We supply drive units to builders of humanoid robots. They need a rotary joint actuator that fits shoulder, hip and knee alike, so that one stock item serves the whole robot. It must arrive as one closed unit with its motor and controller inside, ready to bolt between two limb sections and plug into the harness. Builders have no room for a drive box elsewhere.

A standing robot loads its joints for hours, while fast moves under load last seconds. When a foot strikes, the joint must yield and turn backward without damage. The robot must know each limb's angle at switch-on, before anything moves. On a stop command a loaded limb may sink, but slowly. Supply and CAN FD bus pass on to one more joint, and a cable runs through the axis. Use is indoors; dust must stay out of the moving parts, and lubricant inside them.

| Need | Target or limit |
|---|---|
| Torque | 40 Nm rated, 120 Nm peak for 1.5 s |
| Speed at rated torque | 120 rpm |
| Load on the limb | 30 kg at 0.4 m |
| Side load at the output face | 2,000 N |
| Duty, at 25 °C, limb sinking 1 W/K | 40 Nm held without limit; 40 Nm at 120 rpm for 20 s in each minute |
| Backlash at the output | 20 arcmin at most |
| Supply | 48 V, 620 W at rated load |
| Sinking at 40 Nm after a stop, supply present | 30°/s at most |
| Length, connectors included | 115 mm at most |
| Mass | 2.5 kg at most |
| Cable through the axis | 5 mm |
| Fixed limb | twelve M3 on a 94 mm circle, pilot 100 mm |
| Moving limb | sixteen M3 on a 69 mm circle, pilot 75 mm, centre recess 30 mm |
| Volume | 5,000 a year |

The designer's answer:

**What the limb asks of the joint**

Thirty kilograms at 0.4 m needs 30 × 9.81 × 0.4 = 118 Nm, so the peak torque is a real load case. The 2,000 N side load acts at the output face, 22.5 mm ahead of the output bearing's middle, and tilts the bearing with 45 Nm. At rated load the output delivers 40 × 12.57 = 503 W. That leaves about 120 W of the 620 W for losses.

**Two planetary stages**

A strain wave gear has almost no backlash, but its usual ratios start near 50:1. The rotor would then run at 6,000 rpm, and a striking foot would feel (50/22.5)² = 4.9 times the rotor inertia of a 22.5:1 drive. The brief allows 20 arcmin, so spur planetary gears will do.

A single planetary stage of 12:1 would need 120/(12 × 0.95) = 10.5 Nm from the motor. Two stages, 5 and 4.5, give 22.5:1. At an assumed 90% efficiency the motor then needs 5.9 Nm at peak, 2.0 Nm rated, at 2,700 rpm. The single stage would want about 35 mm of motor iron where two stages need 20.

**The first stage goes inside the rotor**

With gears and motor in line, the winding would start behind the gear housing's web, 17.6 mm further back, and the joint would be about 121 mm long. So the first stage sits in a nose of the gear housing, 57 mm across, inside a rotor cup of 58.8 mm bore.

This settles the motor type. An outer rotor would put the stator where the gears must go, and its heat far from the case. An inner rotor puts the stator, 88 mm across, against the housing. Forty-two poles keep the flux of each pole small, so 1.7 mm of iron is enough behind the slots and behind the magnets. The bore is 67 mm and the stack 20 mm. Peak torque asks 5.9/(2π × 0.0333² × 0.020) = 42 kPa of shear at the gap, and rated torque a third of that. The magnets lie 0.4 mm from the teeth; a glass band takes 0.1 mm of this.

The rotor's bearings, a 6802 and a 6706, are only 11.5 mm apart, and the magnets overhang them. One sits in each housing, so the spigot between the housings has 0.02 mm of play.

**Teeth, pins and sharing the load**

The first carrier passes 28 Nm to the second sun. At the first sun each mesh takes 5.9/(3 × 0.006) = 328 N. With module 0.5, 8 mm of width and a form factor of 0.34, the sun's roots see about 240 MPa. The second sun has four planets at module 0.8 and 14 mm: 28/(4 × 0.0096) = 730 N a mesh, about 190 MPa. Suns and planets are case-hardened 16MnCr5. The ring gears are 42CrMo4 and nitrided, because a quench could pull thin rings out of round.

The first ring gear floats on six dowels, which lets three planets share the load. The second is pressed in and cannot float, so its four planets share only as well as the parts are made. If two carried everything, their stress would double to about 380 MPa.

**From the planets to the limb**

Two 6814 ball bearings could carry the output, but they take 20 mm of length. Their 90 mm outside would also leave 0.5 mm of wall to the limb's threads on the 94 mm circle. One crossed roller bearing, 70 × 86 × 8, takes both tilt and side load. Its inner ring sits on the carrier's steel rim, so the fit does not change as the joint warms.

Each planet pin passes 120/(4 × 0.0216) = 1,390 N. The 8 mm pins are pressed into both carrier and hub, so this seam has no play. The limb's sixteen screws pass through the flange into the hub and clamp both seams: at 2.4 kN each and a friction of 0.15 they hold 16 × 2,400 × 0.15 × 0.0345 = 199 Nm. The twelve on the fixed side hold 203 Nm. Flange and hub are 7075.

**Getting the heat out**

The stator is bonded into a 6061 housing with a 3 mm wall under nine fins. The power transistors press through a silicone pad on a raised pad in the rear cover. The limb does much of the cooling, so the ratings depend on its 1 W/K.

**Angle, power and stopping**

One encoder on the motor cannot tell which of 22.5 turns it is in, so the output has its own. A thin tube, fixed to the output, runs through the whole joint, carries the second magnetic ring to the rear and leaves a 6 mm passage for the cable. One board between the two rings reads both, across 0.4 mm.

Power enters by an XT60 (30 A), enough for this joint's 13 A and as much again, and leaves by an XT30. Two bus sockets carry CAN and the stop channels. Three brass posts link winding and controller, and the thermistor and sensor board plug in as the controller goes down, so no lead hangs loose.

Round the connectors the cover's windows leave 0.6 mm and more, and dust that comes in there could pass the thermistor's plug and reach the rotor. So each window has a frame of silicone sponge between cover and controller: 4 mm thick in a gap of 3.4 mm at the power inlet and the bus sockets, 2.5 mm in 1.75 mm at the outlet. A tube that ended short of the grommet would leave a gap too, 0.5 mm wide, so it reaches into the grommet, whose lip runs on it.

On a stop the controller shorts the winding. There is no brake, so without supply the joint goes limp, and a raised limb can fall on someone. Before release, loss of supply must be made to short the winding too. The low transistors must then stay on until the limb is down, which takes 7 s for half a turn at 25°/s. What feeds their gates for so long, and what switches them on, has still to be worked out.

**How the parts are made**

At 5,000 a year the housings, hub and flange are turned from bar, since their seats need a lathe anyway. In both housings the main bores step down from the front: the seats of output bearing and ring gears are cut in one chucking, and so are those of stator and rear rotor bearing. Laminations, 285,000 a year, are stamped. The rotor cup is deep drawn, and its magnet seat is ground true to its bore. The 42-finger magnet comb is moulded, straight up from one mould half.

**Putting it together and opening it again**

Stator, then rotor, go into the motor housing from the front. The gear housing with its rings follows, then the output group with both sets of planets, held by four M3 screws. The centre tube goes in, then the flange. From the rear come the tube's seal and bearing, sensor board, encoder hub, controller and cover.

The cover and controller come off at the rear. One M2 screw then frees the tube, and with the four housing screws out the output can be drawn forward. The hub is pressed on its pins, so that group is exchanged whole.

**Check against the brief**

- 40 Nm at 120 rpm: to be tested. It should take 24 of the 27.7 V available to a phase.
- 120 Nm for 1.5 s, and 30 kg at 0.4 m: the seams to both limbs hold by calculation; the motor's peak, estimated at 2 s, is to be tested. The teeth are not yet shown to hold: root notch, uneven sharing and flank pressure must be set against the steels' limits. The 30 kg leave only about 2 Nm for the limb's own weight and for speeding up. This stays open: the buyer must say whether the 30 kg include the limb and how fast they must rise. More torque needs a longer stack.
- 2,000 N: to be tested. The bearing sees 2,000 + 2 × 45/0.077 = 3.2 kN of static load, to be compared with its maker's static rating.
- Duty: to be tested. The estimate is 40 Nm without limit only up to 50 rpm, and for half of each minute at 120 rpm.
- Backlash: about 15 arcmin by calculation, 11 from the second stage; to be tested, since the flanks are not ground.
- Supply: 620 W by estimate, without slack; to be tested.
- Sinking: about 25°/s by estimate; to be tested.
- Yielding to a foot strike: to be tested, once the tooth load from speeding up the rotor is calculated.
- Angle at switch-on: met, by an absolute encoder on the output.
- Length: met, 103.6 mm over the power inlet.
- Mass: about 2.2 kg by estimate; to be weighed.
- Cable: met, 6 mm.
- Supply and bus passed on: met, the outlet carries 15 A where a joint takes 13 A, and the bus has a second socket.
- Controller inside: not shown. Processor, gate driver, fuse and suppressor are not in the model yet, and need room on the board.
- Both limb patterns: met in nominal size, twelve M3 on 94 mm with a 100 mm pilot, and sixteen on 69 mm with a 75 mm pilot and 30 mm recess. The pilots still need tolerances.
- Volume: the processes are chosen for 5,000 a year; cycle times and suppliers' capacity must yet confirm it.
- Dust and grease: lip seals and O-rings close the gears, and the sponge frames and the grommet's lip close the rear; to be tested.
- Loss of supply: missed, since a raised limb can fall. The model still lacks the shorting of the winding for this case.

design.py (build123d, millimetres) builds the pieces and their assembly, and ends with product, the parts list, where each made piece names the folder of its shop programs. Its other words: bodies: what moves as one, the first standing still; joins: how the copies of a body hold; joints: a tree, each at 0 in the pose drawn; couples: gears, screws, belts and cables; cables: drawn only; order: each copy with the way it comes from, and how far; show: about six seconds of the product at work; stands: false if it is held, hung or bolted down; mounted: what a wall, door or bench holds; part_of: the larger machine; in_place: wound, tied or threaded where it sits; yearly: how many are made in a year; spec: the ratings, loads, sizes and flows of such a product; drives: what moves each axis; tools: tool points with their payload; tolerances: datums, sizes and fits that matter, by piece. Part 1 of 3:

FILE: design.py
"""Rotary joint actuator for humanoid robots: 48 V frameless motor, two planetary stages (22.5:1), two encoders and controller."""
import math

from build123d import *


# Each piece is built about the z axis. A name that ends in _Z is a station along it, from the face of the fixed ring
# toward the output. Angles run from the top (x) toward the viewer (y).

# ---- Outside
BODY_D = 100
RING_SEAM_Z, HOUSING_SEAM_Z, NECK_Z = -7.5, -23.5, -34
NECK_W, FIN_COUNT, FIN_T, FIN_PITCH, FIN_ROOT_D = 2, 9, 1.5, 2.5, 94
FINS_END_Z = NECK_Z - NECK_W - (FIN_COUNT - 1) * FIN_PITCH - FIN_T
REAR_D, COVER_SEAM_Z, REAR_Z = 92, -69.5, -79
GAP_D = 80
FLANGE_D, COLLAR_Z, FLANGE_SEAM_Z, FLANGE_Z = 75, 2, 7, 14
RELIEF_D, RELIEF_DEPTH = 40, 0.3
MOUTH_D, MOUTH_Z, THROAT_D = 30, 11.5, 26
EDGE = 0.3

# ---- Mounting faces: ISO metric M3 on both
RING_HOLES, RING_HOLE_R, RING_HOLE_D = 12, 47, 3.2
FLANGE_HOLES, FLANGE_HOLE_R, FLANGE_HOLE_D = 16, 34.5, 3.2
SCREWS = 4
POCKET_W, POCKET_ROUND = 6.4, 1.2
RING_POCKET_Z, FLANGE_POCKET_Z, FLANGE_SCREW_R = -4, 9.5, 34
LOCATOR_L, LOCATOR_W, LOCATOR_DEPTH = 3.2, 2, 2.5
RING_LOCATOR_ANGLE, FLANGE_LOCATOR_ANGLE = -60, -67.5
INDEX_ANGLE, INDEX_R, INDEX_L, INDEX_W, INDEX_DEPTH = 125, 48.5, 2.6, 0.4, 0.15
RING_POCKET = (RING_HOLE_R, BODY_D / 2, POCKET_W, POCKET_ROUND)
FLANGE_POCKET = (FLANGE_SCREW_R, FLANGE_D / 2, POCKET_W, POCKET_ROUND)

# ---- Rear cover
COVER_SCREW_R, NOTCH_W, NOTCH_ROUND, NOTCH_Z = 41.5, 7, 1.5, -72
COVER_NOTCH = (COVER_SCREW_R, REAR_D / 2, NOTCH_W, NOTCH_ROUND)
RECESS_ANGLE, RECESS_W, RECESS_DEPTH = 44, 14, 2
SLIT_ANGLE, SLIT_W, SLIT_DEPTH = 34.8, 1, 1.2  # its end is round
POWER_ANGLE, POWER_OUT_R = 42.5, 35.5
POWER_IN_R, RECESS_R = 22.5, 31
COVER_WALL, COVER_FLOOR, BOSS_WALL, COVER_FILLET, COVER_HOLE_D = 5, 1.5, 1.5, 3.5, 11
GROMMET_D, GROMMET_LIP, GROMMET_ROOM_D, GROMMET_ROOM_Z, TUBE_LIP_T = 13, 0.8, 9.4, 0.5, 0.4
COVER_DOWEL_D, COVER_DOWEL_L, COVER_DOWEL_R, COVER_DOWEL_ANGLES = 2, 6, 43.5, (150, 315)
INLET_WINDOW, OUTLET_WINDOW = (9.4, 17, 1.6), (6.4, 11.4, 1.6)  # width, length, corner radius
BUS_WINDOW = (13, 28, 4.8)  # room for a fingertip on each plug's latch
GASKET_LAND = 1  # what a gasket covers round its window
INLET_OPENING, OUTLET_OPENING, BUS_OPENING = (8.4, 16.1, 1.3), (5.5, 10.5, 1.3), (11.2, 22, 1.6)  # in the gaskets, round the connectors

# ---- Threads: diameter: (pitch, clearance hole)
THREAD = {2: (0.4, 2.2), 2.5: (0.45, 2.7), 3: (0.5, 3.4), 4: (0.7, 4.5)}
MOUNT_THREAD, HOUSING_THREAD, COVER_THREAD, HUB_THREAD, CARRIER_THREAD, POST_THREAD = 7, 6.5, 6.5, 6.5, 8.5, 7  # depths
LIMB_THREAD = 4.5  # depth in the output hub, behind the flange's holes

# ---- Gearing: 20 degree involute spur teeth
PRESSURE_ANGLE, BACKLASH, NEEDLE_PLAY = 20, 0.02, 0.015  # each wheel's share and a needle cage's: about 15 arcmin at the output as hobbed
RING_2_BACKLASH = 0.05  # the second ring gear's share: it doesn't float, and its press fit closes it
MODULE_1, SUN_1, PLANET_1, PLANETS_1, FACE_1 = 0.5, 24, 36, 3, 8
MODULE_2, SUN_2, PLANET_2, PLANETS_2, FACE_2 = 0.8, 24, 30, 4, 14
RING_1, RING_2 = SUN_1 + 2 * PLANET_1, SUN_2 + 2 * PLANET_2
ORBIT_1, ORBIT_2 = MODULE_1 * (SUN_1 + PLANET_1) / 2, MODULE_2 * (SUN_2 + PLANET_2) / 2
RATIO_1, RATIO_2 = 1 + RING_1 / SUN_1, 1 + RING_2 / SUN_2
PIN_1_D, PIN_1_END_D, CAGE_1_D, WASHER_1_D = 6, 4.5, 9, 12  # needle cage K6x9x8
PIN_2_D, PIN_2_END_D, CAGE_2_D, WASHER_2_D = 8, 6, 11, 16  # needle cage K8x11x13
WASHER_T, END_PLAY = 0.5, 0.2
WASHER_1_BORE, WASHER_2_BORE = PIN_1_D + 0.2, PIN_2_D + 0.2
SPAN_1, SPAN_2 = FACE_1 + 2 * WASHER_T + END_PLAY, FACE_2 + 2 * WASHER_T + END_PLAY

# ---- Fits, on the diameter
SLIP, BOND, PILOT, PRESS, DRIVE = 0.04, 0.025, 0.012, 0.03, 0.08
SPIGOT_PLAY = 0.02  # H6/h6, finish-turned to a gauge, since it lines up the rotor's two bearings
SEAT, OUTPUT_SEAT_PLAY = 0.003, 0.015  # thin bearings keep their clearance: js5 and H5, and g5 in the output bearing
PIN_POSITION = 0.02  # of the reamed holes for the four planet pins, which are pressed into both carrier and hub
CLOCK_PLAY = 0.1  # of a dowel that only clocks, beside a pilot that centres
KNURL = 0.08  # what a knurl's crests stand over their bore
SHIM_T, PINCH = 0.2, 0.02  # along the axis: each ring of the output bearing gets the shim, 0.08 to 0.4, that fills its gap with this pinch

# ---- Bearings and seals: bore, outside, width
OUTPUT_BEARING, OUTPUT_BEARING_Z = (70, 86, 8), -12.5
SUN_BEARING, SUN_BEARING_Z = (12, 21, 5), -12.5
FRONT_BEARING, FRONT_BEARING_Z = (15, 24, 5), -55
REAR_BEARING, REAR_BEARING_Z = (30, 37, 4), -66
TUBE_BEARING, TUBE_BEARING_Z = (7, 13, 4), -66.2
OUTPUT_SEAL, OUTPUT_SEAL_Z = (73, GAP_D, 3.5), -3.7
INPUT_SEAL, INPUT_SEAL_Z = (14, 18, 3), -48.9
TUBE_SEAL, TUBE_SEAL_Z = (7, 11, 2), -62
CORD, GROOVE_W, GROOVE_DEPTH = 1.5, 2, 1.15  # O-rings
FACE_CORD, FACE_GROOVE_D, FACE_GROOVE_DEPTH = 1, 88.7, 0.8
SPIGOT_ORING_Z, HEAD_ORING_Z = -27, -2.2
SPRING_SEAT_Z, SPRING_T, SPRING_H = -49.4, 0.3, 0.8

# ---- Output carrier
OUTPUT_BEARING_FRONT_Z = OUTPUT_BEARING_Z + OUTPUT_BEARING[2]
SHIM_Z = OUTPUT_BEARING_Z - SHIM_T + PINCH
INNER_SHIM, OUTER_SHIM = (70.8, 75), (79, 85.8)  # the inner one clears the fillet at the carrier's lip
CARRIER_FRONT_Z, CARRIER_Z, CARRIER_RIM_Z, CARRIER_RIM_BORE, CARRIER_LIP_D = -9.5, -14, -5, 66, 75
HUB_SPIGOT_D, SLOT_TRAVEL = 58, 0.6
HOLLOW_R, HOLLOW_W, HOLLOW_ARC, HUB_HOLLOW, FLANGE_HOLLOW = 24, 11, 120, 5, 4
POST_D, POST_BORE_D, PLANET_POCKET_D, POST_R = 61, 39, 26.8, 24.5
POST_END_Z = CARRIER_Z - SPAN_2
SIDE_2_T, SIDE_2_BORE = 3.5, 28
PIN_2_Z, PIN_2_END_L, PIN_2_BORE = -4, 3.2, 3.5
DRIVE_DOWEL_D, DRIVE_DOWEL_L, DRIVE_DOWEL_RADII, DRIVE_DOWEL_ANGLE, DRIVE_DOWEL_Z = 6, 12, (27, 23), 22.5, -0.5
SUN_2_NOSE_Z, SUN_2_FRONT_Z, SUN_2_BORE, SPLINE_D, SPLINE_BORE = -5.2, -14.3, 8, 19.8, 18.2
SUN_ROOM_D, SUN_ROOM = 14, 1  # in the second sun's end, clear of the first sun
CIRCLIP_D, CIRCLIP_T = 11.5, 1  # DIN 471 for a 12 shaft
RING_2_D, RING_2_FLANGE_D, RING_2_FLANGE_Z, RING_2_RELIEF_D = 74, 85.6, -16.5, 76.6
RING_2_FRONT_Z, RING_2_REAR_Z, RING_2_BAND_L = -14.6, -28.8, 2.6
KEYS, KEY_D, KEY_L, KEY_R, KEY_Z, KEY_LEAD_IN = 6, 3, 10, 40.8, -23, 0.4

# ---- First carrier
CARRIER_1_Z, CARRIER_1_D, PLATE_1_T, SIDE_1_T, SIDE_1_BORE = -33.2, 42, 3, 2, 22
STAGE_1_Z = CARRIER_1_Z - PLATE_1_T
POST_1_BORE, POST_1_R, PLANET_1_POCKET_D = 27, 17, 20.2
UPSET_D, UPSET_H = 5.5, 0.5
SUN_1_FRONT_Z, SUN_1_SHANK_D, SUN_1_SHANK_L, SUN_1_KNURL_L, SUN_1_BORE = -36.5, 10, 7.5, 3, 7.6
RING_1_D, RING_1_FRONT_Z, RING_1_COLLAR_Z, RING_1_COLLAR_BORE = 54, -36.3, -45.3, 49.6
KEY_1_L, KEY_1_R, KEY_1_Z = 6, 25.4, -51.6
RETAINER_D, RETAINER_BORE, RETAINER_T, RETAINER_PLAY = 55.2, 50.4, 0.8, 0.1

# ---- Housings
SPIGOT_END_Z, CHAMBER_2_Z, STEP_Z, STEP_D, STEP_WALL = -31.3, -29.3, -33.3, 62.4, 1.5
NOSE_D, NOSE_FLOOR_Z, NOSE_WEB_Z, NOSE_END_Z, NOSE_RIM_BORE, NOSE_HUB_D, SEAL_BOSS_D = 57, -48.1, -50.2, -53.5, 45, 30, 21
CLOCK_DOWEL_D, CLOCK_DOWEL_L, CLOCK_ANGLE = 2.5, 24, 210
COIL_ROOM_D, FLOOR_FRONT_Z, FLOOR_REAR_Z, BOARD_ROOM_D, SENSOR_OPENING_D = 86, -62.5, -67.5, 78, 34.5

# ---- Motor: 36 slots, 42 poles
STATOR_D, STATOR_BORE, STACK_Z, LAMINATIONS, LAMINATION_T = 88, 67, -55.5, 57, 0.35
STACK = LAMINATIONS * LAMINATION_T
SLOTS, TOOTH_W, SHOE_T, SLOT_OPENING, YOKE_R = 36, 2.3, 1, 1.6, 42.3
INSULATOR_D, INSULATOR_T = 85.8, 0.5
COIL_R, COIL_L, COIL_W, END_TURN, SLOT_LINER = 35, 7, (4.9, 6.1), 2.5, 0.1  # the coils leave a lane for the winding needle
CROSSOVERS = (81.2, 84.6, 1.2)  # the wires from coil to coil: bore, outside, height
POLES, MAGNET_T, MAGNET_ARC, AIR_GAP, BAND_T = 42, 2, 7, 0.4, 0.1
ROTOR_D = STATOR_BORE - 2 * AIR_GAP - 2 * MAGNET_T
YOKE_D, YOKE_T, YOKE_BEND, YOKE_SEAT_D, YOKE_STAKE = 62.8, 2, 2, 24, 0.5
COMB_D, COMB_T, FINGER_W, FINGER_L = 65.6, 1.5, 0.8, 2.5
SHAFT_FRONT_Z, SEAL_LAND_Z, WEB_REAR_Z, SHAFT_HUB_Z = -45.3, -48.8, -61.5, -65
WEB_FRONT_Z, YOKE_RIM_Z, COMB_Z = WEB_REAR_Z + YOKE_T, STACK_Z + STACK, STACK_Z - COMB_T
WEB_HOLES, WEB_HOLE_D, WEB_HOLE_R = 8, 9, 20.5

# ---- Centre tube and encoders
TUBE_D, TUBE_BORE, TUBE_FRONT_Z, TUBE_REAR_Z, TUBE_TAPER_L, TUBE_TAPER = 7, 6, 0, -78.2, 1, 15
HEAD_D, HEAD_REAR_Z, HEAD_FLOOR_Z, HEAD_SOCKET_Z, HEAD_PLAY = 29, -4.5, 1, 10, 0.2
HEAD_FRONT_Z = HEAD_SOCKET_Z - HEAD_PLAY
HEAD_SEAT_D, HEAD_ROOM_D = HEAD_D + 0.06, HEAD_D + 0.2
CODE_RING, CODE_POLES, CODE_POLE_W, CODE_TRACK_PITCH = (15, 29, 1.2), 64, 1.28, 3.6  # iC-MU nonius disc: bore, outside, width; its master track
CHIP, CHIP_GAP = (5, 5, 0.9), 0.4
CHIP_R = (CODE_POLES * CODE_POLE_W / math.pi - CODE_TRACK_PITCH) / 2
CLAMP_REAR_Z, CLAMP_D, CLAMP_NOSE_D, CLAMP_FLANGE_T, CROSS_CUT, CLAMP_SLIT = -76.2, 18, 8.6, 0.8, 0.5, 1
CLAMP_SCREW_R, CLAMP_SCREW_L, CLAMP_SEAT_Y, CLAMP_NOTCH_X, CLAMP_NOTCH_ROUND = 5.4, 8, 3.6, 2, 1.5

# ---- Boards and terminals
PHASE_RING_D, PHASE_RING_BORE, PHASE_RING_T, PHASE_RING_GAP = 85, 64.4, 1, 1
COIL_END_Z = STACK_Z - INSULATOR_T - END_TURN
PHASE_RING_Z = COIL_END_Z - PHASE_RING_GAP
PHASE_RING_REAR_Z = PHASE_RING_Z - PHASE_RING_T
PATHS, WIRE_D, COIL_END_R = 3, 0.71, 40.9
POTTING_BORE, POTTING_Z, SLEEVE_D, SLEEVE_Z = 63.8, -61.7, 6.2, -68
TERMINAL_R, TERMINAL_ANGLE, TERMINAL_STEP, TERMINAL_HOLE_D = 35.5, 200, 15, 6.5  # phases W, V and U, then the thermistor
TERMINAL_D, TERMINAL_PIN_D, TERMINAL_THREAD = 5, 3, 7
THERMISTOR_D, THERMISTOR_L, THERMISTOR_R, THERMISTOR_ANGLE = 1.7, 3.2, 34.15, 260
SENSOR_D, SENSOR_BORE, SENSOR_T, SENSOR_SCREWS, SENSOR_SCREW_R = 50, 9.6, 1, 3, 21.5
SENSOR_REAR_Z, SENSOR_SOCKET_AT = FLOOR_REAR_Z - SENSOR_T, (0, 19.5)
ROTOR_RING_Z, OUTPUT_RING_Z = FLOOR_REAR_Z + CHIP[2] + CHIP_GAP, SENSOR_REAR_Z - CHIP[2] - CHIP_GAP - CODE_RING[2]
ROTOR_CHIP_AT, OUTPUT_CHIP_AT = (-CHIP_R, 0), (CHIP_R, 0)
STANDOFF_R, STANDOFF_ANGLES, STANDOFF_L = 33, (15, 72, 170, 300), 5
CONTROLLER_D, CONTROLLER_BORE, CONTROLLER_T, CONTROLLER_NOTCH_D = 80.6, 20, 1.6, 11.4
CONTROLLER_FRONT_Z = FLOOR_REAR_Z - STANDOFF_L
CONTROLLER_REAR_Z, TERMINAL_L = CONTROLLER_FRONT_Z - CONTROLLER_T, PHASE_RING_REAR_Z - CONTROLLER_FRONT_Z
BRIDGE_Y, BRIDGE_PITCH, TRANSISTOR_H = -18.5, 8, 1
TRANSISTORS_AT = [(i * BRIDGE_PITCH, BRIDGE_Y + j * BRIDGE_PITCH / 2) for i in (-1, 0, 1) for j in (1, -1)]
PAD, PAD_T, PAD_SQUEEZE = (22, 15), 1, 0.25
PEDESTAL_Z = CONTROLLER_REAR_Z - TRANSISTOR_H - PAD_T + PAD_SQUEEZE
BUS_AT, BUS_PITCH = (-22, 15), 7
SENSOR_SOCKET, THERMISTOR_SOCKET = (5.5, 3, 2.3, 1.5), (4, 2, 4.3, 3)  # 2 x 4 at 1.27 pitch and 1 x 2 at 2: length, width, height, depth
INLET_PITCH, INLET_PIN_D, OUTLET_PITCH, OUTLET_PIN_D = 7.2, 4.5, 5, 1.8  # AMASS XT60 and XT30

ON_FLOOR = (Align.CENTER, Align.CENTER, Align.MIN)


def polar(radius, angle):
    return radius * math.cos(math.radians(angle)), radius * math.sin(math.radians(angle))


def turned_by(xy, angle):
    return polar(math.hypot(*xy), math.degrees(math.atan2(xy[1], xy[0])) + angle)


def circle_of(radius, count, start=0):
    return [polar(radius, start + k * 360 / count) for k in range(count)]


def broken(corners):
    """The (diameter, z) points of a turned section; a third number on a corner is its chamfer."""
    points = []
    for before, corner, after in zip(corners[-1:] + corners[:-1], corners, corners[1:] + corners[:1]):
        d, z, *size = corner
        for other in (before, after) if size else ():
            share = size[0] / math.hypot((other[0] - d) / 2, other[1] - z)
            points.append((d + (other[0] - d) * share, z + (other[1] - z) * share))
        if not size:
            points.append((d, z))
    return points


def section(corners):
    """The half section of a turned piece, to be revolved about z."""
    return Plane.XZ * Face(Wire.make_polygon([(d / 2, z) for d, z in broken(corners)]))


def bush(bore, outside, length, edge=0.2):
    return [(bore, 0, edge), (outside, 0, edge), (outside, length, edge), (bore, length, edge)]


def groove(d, middle_z):
    """An O-ring groove in a shaft of diameter d, from front to rear."""
    front, rear, root = middle_z + GROOVE_W / 2, middle_z - GROOVE_W / 2, d - 2 * GROOVE_DEPTH
    return [(d, front), (root, front), (root, rear), (d, rear)]


def holes(points, z, way, d, depth, mouth=0.2, thread=None):
    """Holes with a chamfered mouth, from the face at z along way (1 or -1). A blind thread has its tap drill beyond it."""
    corners = [(0, 0), (d + 2 * mouth, 0), (d, mouth), (d, depth)] if mouth else [(0, 0), (d, 0), (d, depth)]
    if thread:
        pitch = THREAD[d][0]
        d, depth = d - pitch, depth + 2 * pitch
        corners += [(d, corners[-1][1]), (d, depth)]
    corners.append((0, depth + d / 2 * math.tan(math.radians(20))))
    hole = Solid.revolve(section([(a, way * b) for a, b in corners]), 360, Axis.Z)
    return [Pos(x, y, z) * hole for x, y in points]


def annulus(bore, outside):
    with BuildSketch() as ring:
        Circle(outside / 2)
        Circle(bore / 2, mode=Mode.SUBTRACT)
    return ring.sketch


def radial_slot(at, width):
    """It holds a pin round the axis, and leaves it free toward it."""
    with BuildSketch() as slot:
        with Locations(at):
            SlotCenterToCenter(SLOT_TRAVEL, width, rotation=math.degrees(math.atan2(at[1], at[0])))
    return slot.sketch


def pocket_lip(rim_r, width, rounding):
    """Where a screw pocket's wall begins to round off toward the rim."""
    return math.sqrt((rim_r + 0.1 - rounding) ** 2 - (width / 2 + rounding) ** 2)


def screw_pocket(screw_r, rim_r, width, rounding):
    """A pocket round a screw head that opens to the rim, with rounded lips."""
    half, lip_x = width / 2, pocket_lip(rim_r, width, rounding)
    with BuildSketch() as pocket:
        with BuildLine():
            for side in (1, -1):
                Line((screw_r, side * half), (lip_x, side * half))
                TangentArc((lip_x, side * half), (lip_x + rounding, side * (half + rounding)), tangent=(1, 0))
                Line((lip_x + rounding, side * (half + rounding)), (rim_r + 2, side * (half + rounding)))
            ThreePointArc((screw_r, half), (screw_r - half, 0), (screw_r, -half))
            Line((rim_r + 2, half + rounding), (rim_r + 2, -half - rounding))
        make_face()
    return pocket.sketch


def flank(module, teeth, thickness, inner, outer, steps=4):
    """(radius, half angle) along one involute flank of a tooth that is so thick on its pitch circle."""
    pitch_r = module * teeth / 2
    base_r = pitch_r * math.cos(math.radians(PRESSURE_ANGLE))

    def involute(r):
        angle = math.acos(base_r / r)
        return math.tan(angle) - angle

    radii = [inner + (outer - inner) * (k / steps) ** 1.5 for k in range(steps + 1)]
    return [(r, math.degrees(thickness / 2 / pitch_r + involute(pitch_r) - involute(r))) for r in radii]


def toothed(module, teeth, thickness, inner, outer, root=None, crown=None):
    """A wheel's outline, with a tooth on the x axis: involute flanks between two radii, a round root below them and a round crown above."""
    side = flank(module, teeth, thickness, inner, outer)
    foot, tip = side[0], side[-1]
    with BuildLine() as tooth:
        for way in (-1, 1):
            Spline([polar(r, way * a) for r, a in side])
        ThreePointArc(polar(outer, -tip[1]), (crown or outer, 0), polar(outer, tip[1]))
        ThreePointArc(polar(*foot), polar(root or inner, 180 / teeth), polar(inner, 360 / teeth - foot[1]))
    return Face(Wire([edge.rotate(Axis.Z, k * 360 / teeth) for k in range(teeth) for edge in tooth.edges()]))


def inner_teeth(module, teeth, backlash=BACKLASH):
    """The gaps of a ring gear, round at the bottom; its tips are shortened to clear the planets' roots."""
    return module, teeth, math.pi * module / 2 + backlash, module * (teeth / 2 - 0.9), module * (teeth / 2 + 1), None, module * (teeth / 2 + 1.25)


def tooth_gaps(module, teeth):
    """What the hob takes from a sun or planet."""
    form_r = module * math.hypot(teeth / 2 - 1, 1 / math.tan(math.radians(PRESSURE_ANGLE)))
    with BuildSketch() as gaps:
        Circle(module * (teeth / 2 + 2))
        add(toothed(module, teeth, math.pi * module / 2 - BACKLASH, form_r, module * (teeth / 2 + 1.1), module * (teeth / 2 - 1.25)), mode=Mode.SUBTRACT)
    return gaps.sketch


def tip_d(module, teeth):
    return module * (teeth + 2)


# ---- The fixed link
RING_HOLES_AT = circle_of(RING_HOLE_R, RING_HOLES, 180 / RING_HOLES)
RING_SCREWS_AT = circle_of(RING_HOLE_R, SCREWS)
CLOCK_AT = [polar(RING_HOLE_R, CLOCK_ANGLE)]
KEYS_AT, KEYS_1_AT = circle_of(KEY_R, KEYS, 180 / KEYS), circle_of(KEY_1_R, KEYS)
COVER_SCREWS_AT = circle_of(COVER_SCREW_R, SCREWS)
COVER_DOWELS_AT = [polar(COVER_DOWEL_R, a) for a in COVER_DOWEL_ANGLES]
STANDOFFS_AT = [polar(STANDOFF_R, a) for a in STANDOFF_ANGLES]
SENSOR_SCREWS_AT = circle_of(SENSOR_SCREW_R, SENSOR_SCREWS)
*TERMINALS_AT, THERMISTOR_PLUG_AT = [polar(TERMINAL_R, TERMINAL_ANGLE + k * TERMINAL_STEP) for k in range(4)]
DOWEL_ROOM = 0.5
CLOCK_Z = (RING_SEAM_Z + HOUSING_SEAM_Z - CLOCK_DOWEL_L) / 2
CLOCK_DEPTH, COVER_DOWEL_DEPTH = HOUSING_SEAM_Z - CLOCK_Z + DOWEL_ROOM, COVER_DOWEL_L / 2 + DOWEL_ROOM
KEY_DEPTH, KEY_1_DEPTH = RING_2_FLANGE_Z - KEY_Z + DOWEL_ROOM, NOSE_FLOOR_Z - KEY_1_Z + DOWEL_ROOM

FIXED_RING = [
    (GAP_D, 0, EDGE), (BODY_D, 0, EDGE), (BODY_D, RING_SEAM_Z, EDGE),
    (FACE_GROOVE_D, RING_SEAM_Z), (FACE_GROOVE_D, RING_SEAM_Z + FACE_GROOVE_DEPTH),
    (OUTPUT_BEARING[1] + SLIP, RING_SEAM_Z + FACE_GROOVE_DEPTH, EDGE), (OUTPUT_BEARING[1] + SLIP, OUTPUT_BEARING_FRONT_Z),
    (GAP_D - 1.4, OUTPUT_BEARING_FRONT_Z), (GAP_D - 1.4, OUTPUT_SEAL_Z), (GAP_D, OUTPUT_SEAL_Z)]


def make_fixed_ring():
    with BuildPart() as ring:
        revolve(section(FIXED_RING), Axis.Z)
        with BuildSketch():
            with PolarLocations(0, SCREWS):
                add(screw_pocket(*RING_POCKET))
        extrude(amount=RING_POCKET_Z, mode=Mode.SUBTRACT)
        with BuildSketch():
            with PolarLocations(RING_HOLE_R, 1, RING_LOCATOR_ANGLE):
                SlotOverall(LOCATOR_L, LOCATOR_W)
        extrude(amount=-LOCATOR_DEPTH, mode=Mode.SUBTRACT)
        with BuildSketch():
            with PolarLocations(INDEX_R, 1, INDEX_ANGLE):
                SlotOverall(INDEX_L, INDEX_W)
        extrude(amount=-INDEX_DEPTH, taper=45, mode=Mode.SUBTRACT)
        add(holes(RING_HOLES_AT, 0, -1, RING_HOLE_D, -RING_SEAM_Z, EDGE), mode=Mode.SUBTRACT)
        add(holes(RING_SCREWS_AT, 0, -1, THREAD[3][1], -RING_SEAM_Z, 0), mode=Mode.SUBTRACT)
        add(holes(CLOCK_AT, RING_SEAM_Z, 1, CLOCK_DOWEL_D + CLOCK_PLAY, CLOCK_DEPTH), mode=Mode.SUBTRACT)
    return ring.part


SPIGOT_D, SEAL_BOSS_Z, RETAINER_Z = STATOR_D - SPIGOT_PLAY, INPUT_SEAL_Z + INPUT_SEAL[2], RING_1_FRONT_Z + RETAINER_T + RETAINER_PLAY
GEAR_HOUSING = [
    (OUTPUT_BEARING[1], RING_SEAM_Z, EDGE), (BODY_D, RING_SEAM_Z, EDGE), (BODY_D, HOUSING_SEAM_Z, EDGE),
    (SPIGOT_D, HOUSING_SEAM_Z), *groove(SPIGOT_D, SPIGOT_ORING_Z), (SPIGOT_D, SPIGOT_END_Z, 0.6),
    (STEP_D + 2 * STEP_WALL, SPIGOT_END_Z), (STEP_D + 2 * STEP_WALL, STEP_Z - STEP_WALL, 0.5), (NOSE_D, STEP_Z - STEP_WALL),
    (NOSE_D, NOSE_END_Z, 0.6), (NOSE_HUB_D, NOSE_END_Z), (NOSE_HUB_D, FRONT_BEARING_Z + 0.2, EDGE),
    (FRONT_BEARING[1] + SEAT, FRONT_BEARING_Z + 0.2, EDGE), (FRONT_BEARING[1] + SEAT, SPRING_SEAT_Z),
    (INPUT_SEAL[1] - 2, SPRING_SEAT_Z), (INPUT_SEAL[1] - 2, INPUT_SEAL_Z), (INPUT_SEAL[1], INPUT_SEAL_Z), (INPUT_SEAL[1], SEAL_BOSS_Z, EDGE),
    (RING_1_D, SEAL_BOSS_Z), (RING_1_D, RING_1_FRONT_Z), (RETAINER_D, RING_1_FRONT_Z), (RETAINER_D, RETAINER_Z), (RING_1_D, RETAINER_Z), (RING_1_D, STEP_Z, 0.5),
    (STEP_D, STEP_Z), (STEP_D, CHAMBER_2_Z, EDGE), (RING_2_D, CHAMBER_2_Z), (RING_2_D, RING_2_FLANGE_Z, 0.5),
    (OUTPUT_BEARING[1], RING_2_FLANGE_Z)]


def make_gear_housing():
    with BuildPart() as housing:
        revolve(section(GEAR_HOUSING), Axis.Z)
        extrude(Pos(0, 0, NOSE_FLOOR_Z) * annulus(SEAL_BOSS_D, RING_1_D), SEAL_BOSS_Z - NOSE_FLOOR_Z, dir=(0, 0, 1), mode=Mode.SUBTRACT)
        extrude(Pos(0, 0, NOSE_END_Z) * annulus(NOSE_HUB_D, NOSE_RIM_BORE), NOSE_WEB_Z - NOSE_END_Z, dir=(0, 0, 1), mode=Mode.SUBTRACT)
        add(holes(RING_HOLES_AT, RING_SEAM_Z, -1, 3, MOUNT_THREAD, thread=True), mode=Mode.SUBTRACT)
        add(holes(RING_SCREWS_AT, RING_SEAM_Z, -1, THREAD[3][1], RING_SEAM_Z - HOUSING_SEAM_Z), mode=Mode.SUBTRACT)
        add(holes(KEYS_AT, RING_2_FLANGE_Z, -1, KEY_D, KEY_DEPTH), mode=Mode.SUBTRACT)
        add(holes(KEYS_1_AT, NOSE_FLOOR_Z, -1, KEY_D, KEY_1_DEPTH, 0), mode=Mode.SUBTRACT)
        add(holes(CLOCK_AT, RING_SEAM_Z, -1, CLOCK_DOWEL_D, RING_SEAM_Z - HOUSING_SEAM_Z), mode=Mode.SUBTRACT)
    return housing.part


FIN_GROOVES = [(NECK_Z, NECK_W)] + [(NECK_Z - NECK_W - FIN_T - k * FIN_PITCH, FIN_PITCH - FIN_T) for k in range(FIN_COUNT - 1)]
MOTOR_HOUSING = [
    (STATOR_D, HOUSING_SEAM_Z, 0.7), (BODY_D, HOUSING_SEAM_Z, EDGE),
    *[corner for z, w in FIN_GROOVES for corner in ((BODY_D, z), (FIN_ROOT_D, z), (FIN_ROOT_D, z - w), (BODY_D, z - w))],
    (BODY_D, FINS_END_Z, 0.2), (REAR_D, FINS_END_Z), (REAR_D, COVER_SEAM_Z, 0.2),
    (BOARD_ROOM_D, COVER_SEAM_Z, EDGE), (BOARD_ROOM_D, FLOOR_REAR_Z), (SENSOR_OPENING_D, FLOOR_REAR_Z), (SENSOR_OPENING_D, REAR_BEARING_Z),
    (REAR_BEARING[1], REAR_BEARING_Z), (REAR_BEARING[1], FLOOR_FRONT_Z, EDGE), (COIL_ROOM_D, FLOOR_FRONT_Z), (COIL_ROOM_D, STACK_Z), (STATOR_D, STACK_Z)]


def make_motor_housing():
    with BuildPart() as housing:
        revolve(section(MOTOR_HOUSING), Axis.Z)
        add(holes(RING_SCREWS_AT, HOUSING_SEAM_Z, -1, 3, HOUSING_THREAD, thread=True), mode=Mode.SUBTRACT)
        add(holes(CLOCK_AT, HOUSING_SEAM_Z, -1, CLOCK_DOWEL_D + CLOCK_PLAY, CLOCK_DEPTH), mode=Mode.SUBTRACT)
        add(holes(COVER_SCREWS_AT, COVER_SEAM_Z, 1, 3, COVER_THREAD, thread=True), mode=Mode.SUBTRACT)
        add(holes(COVER_SCREWS_AT, COVER_SEAM_Z, 1, 3 - THREAD[3][0], FLOOR_FRONT_Z - COVER_SEAM_Z, 0), mode=Mode.SUBTRACT)
        add(holes(COVER_DOWELS_AT, COVER_SEAM_Z, 1, COVER_DOWEL_D, COVER_DOWEL_DEPTH, 0.15), mode=Mode.SUBTRACT)
        add(holes(STANDOFFS_AT + SENSOR_SCREWS_AT, FLOOR_REAR_Z, 1, 2.5, FLOOR_FRONT_Z - FLOOR_REAR_Z), mode=Mode.SUBTRACT)
        add(holes([*TERMINALS_AT, THERMISTOR_PLUG_AT], FLOOR_REAR_Z, 1, TERMINAL_HOLE_D, FLOOR_FRONT_Z - FLOOR_REAR_Z, 0), mode=Mode.SUBTRACT)
    return housing.part


REAR_COVER = [(COVER_HOLE_D, COVER_SEAM_Z), (REAR_D, COVER_SEAM_Z, 0.2), (REAR_D, REAR_Z, EDGE), (COVER_HOLE_D, REAR_Z, EDGE)]
COVER_FLOOR_Z = REAR_Z + COVER_FLOOR


def cover_room():
    """The inside of the cover, round its four screw bosses."""
    with BuildSketch() as room:
        Circle(REAR_D / 2 - COVER_WALL)
        with Locations(*COVER_SCREWS_AT):
            Circle(NOTCH_W / 2 + BOSS_WALL, mode=Mode.SUBTRACT)
        fillet([v for v in room.vertices() if 1 < min(abs(v.X), abs(v.Y))], COVER_FILLET)
    return room.sketch


def cover_recess(wall=0):
    """The recess round the power outlet, or with a wall, the pad behind it."""
    with BuildSketch() as recess:
        with PolarLocations(RECESS_R + REAR_D / 4, 1, RECESS_ANGLE):
            RectangleRounded(REAR_D / 2 + 2 * wall, RECESS_W + 2 * wall, 2.5 + wall)
    return recess.sketch


def cover_well():
    """What lies deeper than the pad behind the recess and the pedestal over the transistors."""
    with BuildSketch() as well:
        add(cover_room())
        add(cover_recess(BOSS_WALL), mode=Mode.SUBTRACT)
        fillet([v for v in well.vertices() if abs(math.hypot(v.X, v.Y) - REAR_D / 2 + COVER_WALL) < 0.01 and min(v.X, v.Y) > 15], COVER_FILLET)
        add(cover_pedestal(), mode=Mode.SUBTRACT)
    return well.sketch


def cover_pedestal():
    with BuildSketch() as pedestal:
        with Locations((0, BRIDGE_Y)):
            RectangleRounded(PAD[0] + 1, PAD[1] + 1, 2)
    return pedestal.sketch


def cover_windows():
    with BuildSketch() as windows:
        for radius, window in ((POWER_IN_R, INLET_WINDOW), (POWER_OUT_R, OUTLET_WINDOW)):
            with PolarLocations(radius, 1, POWER_ANGLE):
                RectangleRounded(*window)
        with Locations(BUS_AT):
            RectangleRounded(*BUS_WINDOW)
    return windows.sketch


def make_rear_cover():
    with BuildPart() as cover:
        revolve(section(REAR_COVER), Axis.Z)
        extrude(Pos(0, 0, PEDESTAL_Z) * cover_room(), COVER_SEAM_Z - PEDESTAL_Z, dir=(0, 0, 1), mode=Mode.SUBTRACT)
        extrude(Pos(0, 0, COVER_FLOOR_Z) * cover_well(), PEDESTAL_Z - COVER_FLOOR_Z, dir=(0, 0, 1), mode=Mode.SUBTRACT)
        extrude(Pos(0, 0, REAR_Z) * cover_recess(), RECESS_DEPTH, dir=(0, 0, 1), mode=Mode.SUBTRACT)
        extrude(Pos(0, 0, REAR_Z) * cover_windows(), PEDESTAL_Z - REAR_Z, dir=(0, 0, 1), mode=Mode.SUBTRACT)
        with BuildSketch(Plane.XY.offset(REAR_Z)):
            with PolarLocations(0, SCREWS):
                add(screw_pocket(*COVER_NOTCH))
        extrude(amount=NOTCH_Z - REAR_Z, mode=Mode.SUBTRACT)
        with BuildSketch(Plane((*polar(REAR_D / 2 - SLIT_DEPTH, SLIT_ANGLE), REAR_Z), (0, 0, 1), (*polar(1, SLIT_ANGLE), 0))):
            SlotOverall(2 * (NOTCH_Z - REAR_Z), SLIT_W)
        extrude(amount=2 * SLIT_DEPTH, mode=Mode.SUBTRACT)
        add(holes(COVER_SCREWS_AT, COVER_SEAM_Z, -1, THREAD[3][1], COVER_SEAM_Z - NOTCH_Z, 0), mode=Mode.SUBTRACT)
        add(holes(COVER_DOWELS_AT, COVER_SEAM_Z, -1, COVER_DOWEL_D + SLIP / 2, COVER_DOWEL_DEPTH, 0.15), mode=Mode.SUBTRACT)
    return cover.part


# ---- The output link
FLANGE_HOLES_AT = circle_of(FLANGE_HOLE_R, FLANGE_HOLES, 180 / FLANGE_HOLES)
FLANGE_SCREWS_AT = circle_of(FLANGE_SCREW_R, SCREWS)
DRIVE_DOWELS_AT = [polar(radius, DRIVE_DOWEL_ANGLE + 180 * k) for k, radius in enumerate(DRIVE_DOWEL_RADII)]
PINS_2_AT = circle_of(ORBIT_2, PLANETS_2)
POSTS_AT = circle_of(POST_R, PLANETS_2, 180 / PLANETS_2)
FLANGE_DOWEL_DEPTH = DRIVE_DOWEL_Z + DRIVE_DOWEL_L - FLANGE_SEAM_Z + DOWEL_ROOM
HUB_DOWEL_DEPTH, HUB_PIN_DEPTH = FLANGE_SEAM_Z - DRIVE_DOWEL_Z + DOWEL_ROOM, PIN_2_Z - CARRIER_FRONT_Z + DOWEL_ROOM

OUTPUT_FLANGE = [
    (MOUTH_D, FLANGE_Z - RELIEF_DEPTH, 0.5), (RELIEF_D, FLANGE_Z - RELIEF_DEPTH), (RELIEF_D + 2 * RELIEF_DEPTH, FLANGE_Z),
    (FLANGE_D, FLANGE_Z, EDGE), (FLANGE_D, FLANGE_SEAM_Z, EDGE), (HEAD_ROOM_D, FLANGE_SEAM_Z, EDGE), (HEAD_ROOM_D, HEAD_SOCKET_Z),
    (THROAT_D, HEAD_SOCKET_Z), (THROAT_D, MOUTH_Z, EDGE), (MOUTH_D, MOUTH_Z)]


def hollows():
    """Two pockets between the dowels lighten hub and flange."""
    with BuildSketch() as pockets:
        for side in (90, 270):
            SlotArc(CenterArc((0, 0), HOLLOW_R, DRIVE_DOWEL_ANGLE + side - HOLLOW_ARC / 2, HOLLOW_ARC), HOLLOW_W)
    return pockets.sketch


def make_output_flange():
    """The limb's screws pass through it and clamp it to the hub. A hole and a slot take the two dowels; they lie on unlike radii, so it goes on one way only."""
    with BuildPart() as flange:
        revolve(section(OUTPUT_FLANGE), Axis.Z)
        extrude(Pos(0, 0, FLANGE_SEAM_Z) * hollows(), FLANGE_HOLLOW, dir=(0, 0, 1), mode=Mode.SUBTRACT)
        extrude(Pos(0, 0, FLANGE_SEAM_Z) * radial_slot(DRIVE_DOWELS_AT[1], DRIVE_DOWEL_D + SLIP / 2), FLANGE_DOWEL_DEPTH, dir=(0, 0, 1), mode=Mode.SUBTRACT)
        with BuildSketch(Plane.XY.offset(FLANGE_Z)):
            with PolarLocations(0, SCREWS):
                add(screw_pocket(*FLANGE_POCKET))
        extrude(amount=FLANGE_POCKET_Z - FLANGE_Z, mode=Mode.SUBTRACT)
        with BuildSketch(Plane.XY.offset(FLANGE_Z)):
            with PolarLocations(FLANGE_SCREW_R, 1, FLANGE_LOCATOR_ANGLE):
                SlotOverall(LOCATOR_L, LOCATOR_W)
        extrude(amount=-LOCATOR_DEPTH, mode=Mode.SUBTRACT)
        add(holes(FLANGE_HOLES_AT, FLANGE_Z, -1, FLANGE_HOLE_D, FLANGE_Z - FLANGE_SEAM_Z, EDGE), mode=Mode.SUBTRACT)
        add(holes(FLANGE_SCREWS_AT, FLANGE_Z, -1, THREAD[3][1], FLANGE_Z - FLANGE_SEAM_Z, 0), mode=Mode.SUBTRACT)
        add(holes(DRIVE_DOWELS_AT[:1], FLANGE_SEAM_Z, 1, DRIVE_DOWEL_D + SLIP / 2, FLANGE_DOWEL_DEPTH), mode=Mode.SUBTRACT)
    return flange.part


SUN_BEARING_FRONT_Z = SUN_BEARING_Z + SUN_BEARING[2]
OUTPUT_HUB = [
    (HEAD_D, FLANGE_SEAM_Z, 0.7), (FLANGE_D, FLANGE_SEAM_Z, EDGE), (FLANGE_D, COLLAR_Z, 0.2), (OUTPUT_SEAL[0], COLLAR_Z),
    (OUTPUT_SEAL[0], OUTPUT_BEARING_FRONT_Z, EDGE), (HUB_SPIGOT_D, OUTPUT_BEARING_FRONT_Z), (HUB_SPIGOT_D, CARRIER_FRONT_Z, EDGE),
    (SUN_BEARING[1] + 0.4, CARRIER_FRONT_Z), (SUN_BEARING[1] + 0.4, SUN_BEARING_FRONT_Z),
    (SUN_BEARING[1] - 1.8, SUN_BEARING_FRONT_Z), (SUN_BEARING[1] - 1.8, HEAD_REAR_Z), (HEAD_D, HEAD_REAR_Z)]


def make_output_hub():
    """It is pressed on the four planet pins, which bring it the torque, and has the threads for the limb's screws."""
    with BuildPart() as hub:
        revolve(section(OUTPUT_HUB), Axis.Z)
        extrude(Pos(0, 0, FLANGE_SEAM_Z) * hollows(), HUB_HOLLOW, dir=(0, 0, -1), mode=Mode.SUBTRACT)
        add(holes(FLANGE_HOLES_AT, FLANGE_SEAM_Z, -1, 3, LIMB_THREAD, thread=True), mode=Mode.SUBTRACT)
        add(holes(FLANGE_SCREWS_AT, FLANGE_SEAM_Z, -1, 3, HUB_THREAD, thread=True), mode=Mode.SUBTRACT)
        add(holes(DRIVE_DOWELS_AT, FLANGE_SEAM_Z, -1, DRIVE_DOWEL_D, HUB_DOWEL_DEPTH), mode=Mode.SUBTRACT)
        add(holes(PINS_2_AT, CARRIER_FRONT_Z, 1, PIN_2_D - PRESS, HUB_PIN_DEPTH, EDGE), mode=Mode.SUBTRACT)
        add(holes(POSTS_AT, CARRIER_FRONT_Z, 1, 4, CARRIER_THREAD, thread=True), mode=Mode.SUBTRACT)
    return hub.part


CARRIER_RIM_D = OUTPUT_BEARING[0] - OUTPUT_SEAT_PLAY
OUTPUT_CARRIER = [
    (SUN_BEARING[1] - SEAT, CARRIER_FRONT_Z, EDGE), (CARRIER_RIM_BORE, CARRIER_FRONT_Z), (CARRIER_RIM_BORE, CARRIER_RIM_Z, 0.2),
    (CARRIER_RIM_D, CARRIER_RIM_Z, 0.5), (CARRIER_RIM_D, SHIM_Z),
    (CARRIER_LIP_D, SHIM_Z, 0.2), (CARRIER_LIP_D, CARRIER_Z, 0.2), (POST_D, CARRIER_Z), (POST_D, POST_END_Z, EDGE),
    (POST_BORE_D, POST_END_Z, EDGE), (POST_BORE_D, CARRIER_Z), (SUN_BEARING[1] - 2, CARRIER_Z), (SUN_BEARING[1] - 2, SUN_BEARING_Z),
    (SUN_BEARING[1] - SEAT, SUN_BEARING_Z)]


def make_output_carrier():
    """Its steel rim carries the output bearing, so that the fit stays the same when warm."""
    with BuildPart() as carrier:
        revolve(section(OUTPUT_CARRIER), Axis.Z)
        with BuildSketch(Plane.XY.offset(CARRIER_Z)):
            with Locations(*PINS_2_AT):
                Circle(PLANET_POCKET_D / 2)
        extrude(amount=-SPAN_2, mode=Mode.SUBTRACT)
        add(holes(PINS_2_AT, CARRIER_Z, 1, PIN_2_D - PRESS, CARRIER_FRONT_Z - CARRIER_Z), mode=Mode.SUBTRACT)
        add(holes(POSTS_AT, POST_END_Z, 1, THREAD[4][1], CARRIER_FRONT_Z - POST_END_Z), mode=Mode.SUBTRACT)
    return carrier.part


SINK_D = {3: 6.8, 4: 9}  # for ISO 10642 heads


def make_output_side_plate():
    with BuildPart() as plate:
        revolve(section(bush(SIDE_2_BORE, POST_D, SIDE_2_T)), Axis.Z)
        add(holes(PINS_2_AT, SIDE_2_T, -1, PIN_2_END_D + SLIP / 2, SIDE_2_T, 0), mode=Mode.SUBTRACT)
        add(holes(POSTS_AT, 0, 1, THREAD[4][1], SIDE_2_T, (SINK_D[4] - THREAD[4][1]) / 2), mode=Mode.SUBTRACT)
    return plate.part


PIN_2_L = PIN_2_Z - POST_END_Z
SECOND_PIN = [(PIN_2_BORE, PIN_2_L), (PIN_2_D, PIN_2_L, 0.5), (PIN_2_D, 0, 0.2), (PIN_2_END_D, 0), (PIN_2_END_D, -PIN_2_END_L, 0.4), (PIN_2_BORE, -PIN_2_END_L)]


def make_second_pin():
    with BuildPart() as pin:
        revolve(section(SECOND_PIN), Axis.Z)
    return pin.part


TUBE_HEAD = [
    (THROAT_D, HEAD_FRONT_Z), (HEAD_SEAT_D, HEAD_FRONT_Z, EDGE), *groove(HEAD_SEAT_D, HEAD_ORING_Z), (HEAD_SEAT_D, HEAD_REAR_Z, 0.5),
    (TUBE_D - PRESS, HEAD_REAR_Z, EDGE), (TUBE_D - PRESS, TUBE_FRONT_Z), (TUBE_BORE, TUBE_FRONT_Z), (TUBE_BORE, HEAD_FLOOR_Z, 0.7), (THROAT_D, HEAD_FLOOR_Z)]


def make_tube_head():
    with BuildPart() as head:
        revolve(section(TUBE_HEAD), Axis.Z)
    return head.part


TUBE_L, TUBE_TIP_D = TUBE_FRONT_Z - TUBE_REAR_Z, TUBE_D - 2 * TUBE_TAPER_L * math.tan(math.radians(TUBE_TAPER))
CENTRE_TUBE = [(TUBE_BORE, 0, 0.1), (TUBE_TIP_D, 0), (TUBE_D, TUBE_TAPER_L), (TUBE_D, TUBE_L, 0.2), (TUBE_BORE, TUBE_L, 0.1)]


def make_centre_tube():
    """Its seal and bearing are slid on last, from the rear, over the tapered end."""
    with BuildPart() as tube:
        revolve(section(CENTRE_TUBE), Axis.Z)
    return tube.part


CLAMP_BORE, CROSS_CUT_Z = TUBE_D + SLIP / 2, OUTPUT_RING_Z - CLAMP_FLANGE_T - CROSS_CUT
CLAMP_L = CROSS_CUT_Z - CLAMP_REAR_Z
CLAMP_SCREW_Z = CLAMP_REAR_Z + CLAMP_L / 2
ENCODER_HUB = [
    (CLAMP_BORE, TUBE_BEARING_Z, EDGE), (CLAMP_NOSE_D, TUBE_BEARING_Z), (CLAMP_NOSE_D, OUTPUT_RING_Z + CODE_RING[2]),
    (CODE_RING[0] - SLIP, OUTPUT_RING_Z + CODE_RING[2], 0.2), (CODE_RING[0] - SLIP, OUTPUT_RING_Z), (CLAMP_D, OUTPUT_RING_Z),
    (CLAMP_D, CLAMP_REAR_Z, 0.2), (CLAMP_BORE, CLAMP_REAR_Z, 0.2)]


def make_encoder_hub():
    """A slit clamp on the centre tube. Its nose stops on the tube bearing, which sets the ring's gap; loosened, it frees the whole output."""
    corner = (Align.MIN, Align.MIN, Align.MIN)
    across = Plane((CLAMP_SCREW_R, 0, CLAMP_SCREW_Z), z_dir=(0, 1, 0))
    with BuildPart() as hub:
        revolve(section(ENCODER_HUB), Axis.Z)
        with Locations((0, -CLAMP_D / 2, CROSS_CUT_Z)):
            Box(CLAMP_D, CLAMP_D, CROSS_CUT, align=corner, mode=Mode.SUBTRACT)
        with Locations((0, -CLAMP_SLIT / 2, CLAMP_REAR_Z)):
            Box(CLAMP_D, CLAMP_SLIT, CLAMP_L, align=corner, mode=Mode.SUBTRACT)
        with BuildSketch(Plane.XY.offset(CLAMP_REAR_Z)):
            with Locations((CLAMP_NOTCH_X, CLAMP_SEAT_Y)):
                RectangleRounded(CLAMP_D, CLAMP_D, CLAMP_NOTCH_ROUND, align=corner[:2])
        extrude(amount=CLAMP_L, mode=Mode.SUBTRACT)
        for d, side in ((THREAD[2][1], 1), (2, -1)):
            with BuildSketch(across):
                Circle(d / 2)
            extrude(amount=side * CLAMP_D / 2, mode=Mode.SUBTRACT)
    return hub.part


# ---- Gears
RING_2_BAND_Z = RING_2_FLANGE_Z - RING_2_BAND_L

SECOND_RING = [
    (RING_2_RELIEF_D, SHIM_Z), (RING_2_FLANGE_D, SHIM_Z, 0.2), (RING_2_FLANGE_D, RING_2_FLANGE_Z, 0.5),
    (RING_2_D + DRIVE, RING_2_FLANGE_Z), (RING_2_D + DRIVE, RING_2_BAND_Z), (RING_2_D - SLIP, RING_2_BAND_Z),
    (RING_2_D - SLIP, RING_2_REAR_Z, 0.6), (MODULE_2 * (RING_2 - 2), RING_2_REAR_Z),
    (MODULE_2 * (RING_2 - 2), RING_2_FRONT_Z), (RING_2_RELIEF_D, RING_2_FRONT_Z, 0.6)]


def key_notches():
    with BuildSketch() as notches:
        with PolarLocations(KEY_R + KEY_D, KEYS, 180 / KEYS):
            SlotCenterToCenter(2 * KEY_D, KEY_D + SLIP)
    return notches.sketch


def make_second_ring_gear():
    """It slides in and turns freely until its notches are on the dowels; only then the band under the flange grips."""
    with BuildPart() as ring:
        revolve(section(SECOND_RING), Axis.Z)
        extrude(Pos(0, 0, RING_2_FLANGE_Z) * key_notches(), SHIM_Z - RING_2_FLANGE_Z, dir=(0, 0, 1), mode=Mode.SUBTRACT)
        add(holes(KEYS_AT, RING_2_FLANGE_Z, 1, KEY_D - 0.2, 1, KEY_LEAD_IN + 0.1), mode=Mode.SUBTRACT)
        with BuildSketch(Plane.XY.offset(RING_2_REAR_Z)):
            add(toothed(*inner_teeth(MODULE_2, RING_2, RING_2_BACKLASH)), rotation=180 / RING_2)
        extrude(amount=RING_2_FRONT_Z - RING_2_REAR_Z, mode=Mode.SUBTRACT)
    return ring.part


FIRST_RING = [
    (MODULE_1 * (RING_1 - 2), RING_1_FRONT_Z), (RING_1_D - SLIP, RING_1_FRONT_Z, 0.2), (RING_1_D - SLIP, NOSE_FLOOR_Z, EDGE),
    (RING_1_COLLAR_BORE, NOSE_FLOOR_Z), (RING_1_COLLAR_BORE, RING_1_COLLAR_Z), (MODULE_1 * (RING_1 - 2), RING_1_COLLAR_Z)]


def make_first_ring_gear():
    """It floats in the gear housing; slots in its collar pass the torque to six dowels, and a retaining ring keeps it on them."""
    with BuildPart() as ring:
        revolve(section(FIRST_RING), Axis.Z)
        with BuildSketch(Plane.XY.offset(RING_1_COLLAR_Z)):
            add(toothed(*inner_teeth(MODULE_1, RING_1)), rotation=180 / RING_1)
        extrude(amount=RING_1_FRONT_Z - RING_1_COLLAR_Z, mode=Mode.SUBTRACT)
        with BuildSketch(Plane.XY.offset(NOSE_FLOOR_Z)):
            with PolarLocations(KEY_1_R, KEYS):
                Rectangle(2 * KEY_D, KEY_D + SLIP)
        extrude(amount=RING_1_COLLAR_Z - NOSE_FLOOR_Z, mode=Mode.SUBTRACT)
    return ring.part


FIRST_PLANET = bush(CAGE_1_D, tip_d(MODULE_1, PLANET_1), FACE_1)
SECOND_PLANET = bush(CAGE_2_D, tip_d(MODULE_2, PLANET_2), FACE_2, EDGE)


def make_first_planet():
    with BuildPart() as planet:
        revolve(section(FIRST_PLANET), Axis.Z)
        extrude(tooth_gaps(MODULE_1, PLANET_1), FACE_1, dir=(0, 0, 1), mode=Mode.SUBTRACT)
    return planet.part


def make_second_planet():
    with BuildPart() as planet:
        revolve(section(SECOND_PLANET), Axis.Z)
        extrude(tooth_gaps(MODULE_2, PLANET_2), FACE_2, dir=(0, 0, 1), mode=Mode.SUBTRACT)
    return planet.part


SUN_1_L = SUN_1_FRONT_Z - SHAFT_FRONT_Z
FIRST_SUN = [
    (SUN_1_BORE, SUN_1_L, 0.2), (tip_d(MODULE_1, SUN_1), SUN_1_L, EDGE), (tip_d(MODULE_1, SUN_1), 0), (SUN_1_SHANK_D + KNURL, 0),
    (SUN_1_SHANK_D + KNURL, -SUN_1_KNURL_L), (SUN_1_SHANK_D + PILOT, -SUN_1_KNURL_L), (SUN_1_SHANK_D + PILOT, -SUN_1_SHANK_L, EDGE), (SUN_1_BORE, -SUN_1_SHANK_L, 0.2)]


def make_first_sun():
    """The ground end of its shank centres it in the rotor shaft, and a knurl under the teeth drives it."""
    with BuildPart() as sun:
        revolve(section(FIRST_SUN), Axis.Z)
        extrude(tooth_gaps(MODULE_1, SUN_1), SUN_1_L, dir=(0, 0, 1), mode=Mode.SUBTRACT)
    return sun.part


SECOND_SUN = [
    (SUN_2_BORE, SUN_2_NOSE_Z, 0.2), (SUN_BEARING[0], SUN_2_NOSE_Z, EDGE),
    (SUN_BEARING[0], SUN_BEARING_FRONT_Z + CIRCLIP_T + 0.1), (CIRCLIP_D, SUN_BEARING_FRONT_Z + CIRCLIP_T + 0.1),
    (CIRCLIP_D, SUN_BEARING_FRONT_Z), (SUN_BEARING[0], SUN_BEARING_FRONT_Z), (SUN_BEARING[0], SUN_BEARING_Z),
    (SUN_BEARING[0] + 2.5, SUN_BEARING_Z), (SUN_BEARING[0] + 2.5, SUN_2_FRONT_Z, 0.6), (tip_d(MODULE_2, SUN_2), SUN_2_FRONT_Z, 0.4),
    (tip_d(MODULE_2, SUN_2), CARRIER_1_Z), (SPLINE_D + PRESS, CARRIER_1_Z), (SPLINE_D + PRESS, STAGE_1_Z, EDGE),
    (SUN_ROOM_D, STAGE_1_Z), (SUN_ROOM_D, STAGE_1_Z + SUN_ROOM), (SUN_2_BORE, STAGE_1_Z + SUN_ROOM, 0.2)]


def make_second_sun():
    """Its teeth run on, cut down, as the spline that carries the first carrier."""
    with BuildPart() as sun:
        revolve(section(SECOND_SUN), Axis.Z)
        extrude(Pos(0, 0, STAGE_1_Z) * tooth_gaps(MODULE_2, SUN_2), SUN_2_FRONT_Z - STAGE_1_Z, dir=(0, 0, 1), mode=Mode.SUBTRACT)
    return sun.part


# ---- The first carrier
PINS_1_AT = circle_of(ORBIT_1, PLANETS_1)
POSTS_1_AT = circle_of(POST_1_R, PLANETS_1, 180 / PLANETS_1)
SPLINE = (MODULE_2, SUN_2, math.pi * MODULE_2 / 2 - BACKLASH + PRESS, SPLINE_BORE / 2, SPLINE_D / 2)
FIRST_CARRIER = [
    (SPLINE_BORE - 0.2, PLATE_1_T), (CARRIER_1_D, PLATE_1_T, EDGE), (CARRIER_1_D, -SPAN_1, EDGE), (POST_1_BORE, -SPAN_1, EDGE), (POST_1_BORE, 0), (SPLINE_BORE - 0.2, 0)]


def make_first_carrier_plate():
    """Three posts reach between the planets to the side plate, so that each pin is carried at both ends."""
    with BuildPart() as plate:
        revolve(section(FIRST_CARRIER), Axis.Z)
        with BuildSketch():
            add(toothed(*SPLINE))
        extrude(amount=PLATE_1_T, mode=Mode.SUBTRACT)
        with BuildSketch():
            with Locations(*PINS_1_AT):
                Circle(PLANET_1_POCKET_D / 2)
        extrude(amount=-SPAN_1, mode=Mode.SUBTRACT)
        add(holes(POSTS_1_AT, -SPAN_1, 1, 3, POST_THREAD, thread=True), mode=Mode.SUBTRACT)
        add(holes(PINS_1_AT, PLATE_1_T, -1, PIN_1_END_D + SLIP / 2, PLATE_1_T, UPSET_H), mode=Mode.SUBTRACT)
    return plate.part


def make_first_side_plate():
    with BuildPart() as plate:
        with BuildSketch():
            Circle(CARRIER_1_D / 2)
            Circle(SIDE_1_BORE / 2, mode=Mode.SUBTRACT)
        extrude(amount=SIDE_1_T)
        add(holes(PINS_1_AT, 0, 1, PIN_1_END_D + SLIP / 2, SIDE_1_T, UPSET_H), mode=Mode.SUBTRACT)
        add(holes(POSTS_1_AT, 0, 1, THREAD[3][1], SIDE_1_T, (SINK_D[3] - THREAD[3][1]) / 2), mode=Mode.SUBTRACT)
    return plate.part


FIRST_PIN = [
    (0, SPAN_1 + PLATE_1_T), (UPSET_D, SPAN_1 + PLATE_1_T), (PIN_1_END_D, SPAN_1 + PLATE_1_T - UPSET_H), (PIN_1_END_D, SPAN_1), (PIN_1_D, SPAN_1, 0.15),
    (PIN_1_D, 0, 0.15), (PIN_1_END_D, 0), (PIN_1_END_D, UPSET_H - SIDE_1_T), (UPSET_D, -SIDE_1_T), (0, -SIDE_1_T)]


def make_first_pin():
    """Drawn with both ends upset into the plates."""
    with BuildPart() as pin:
        revolve(section(FIRST_PIN), Axis.Z)
    return pin.part


def make_ring(bore, outside, width):
    with BuildPart() as ring:
        extrude(annulus(bore, outside), width)
    return ring.part
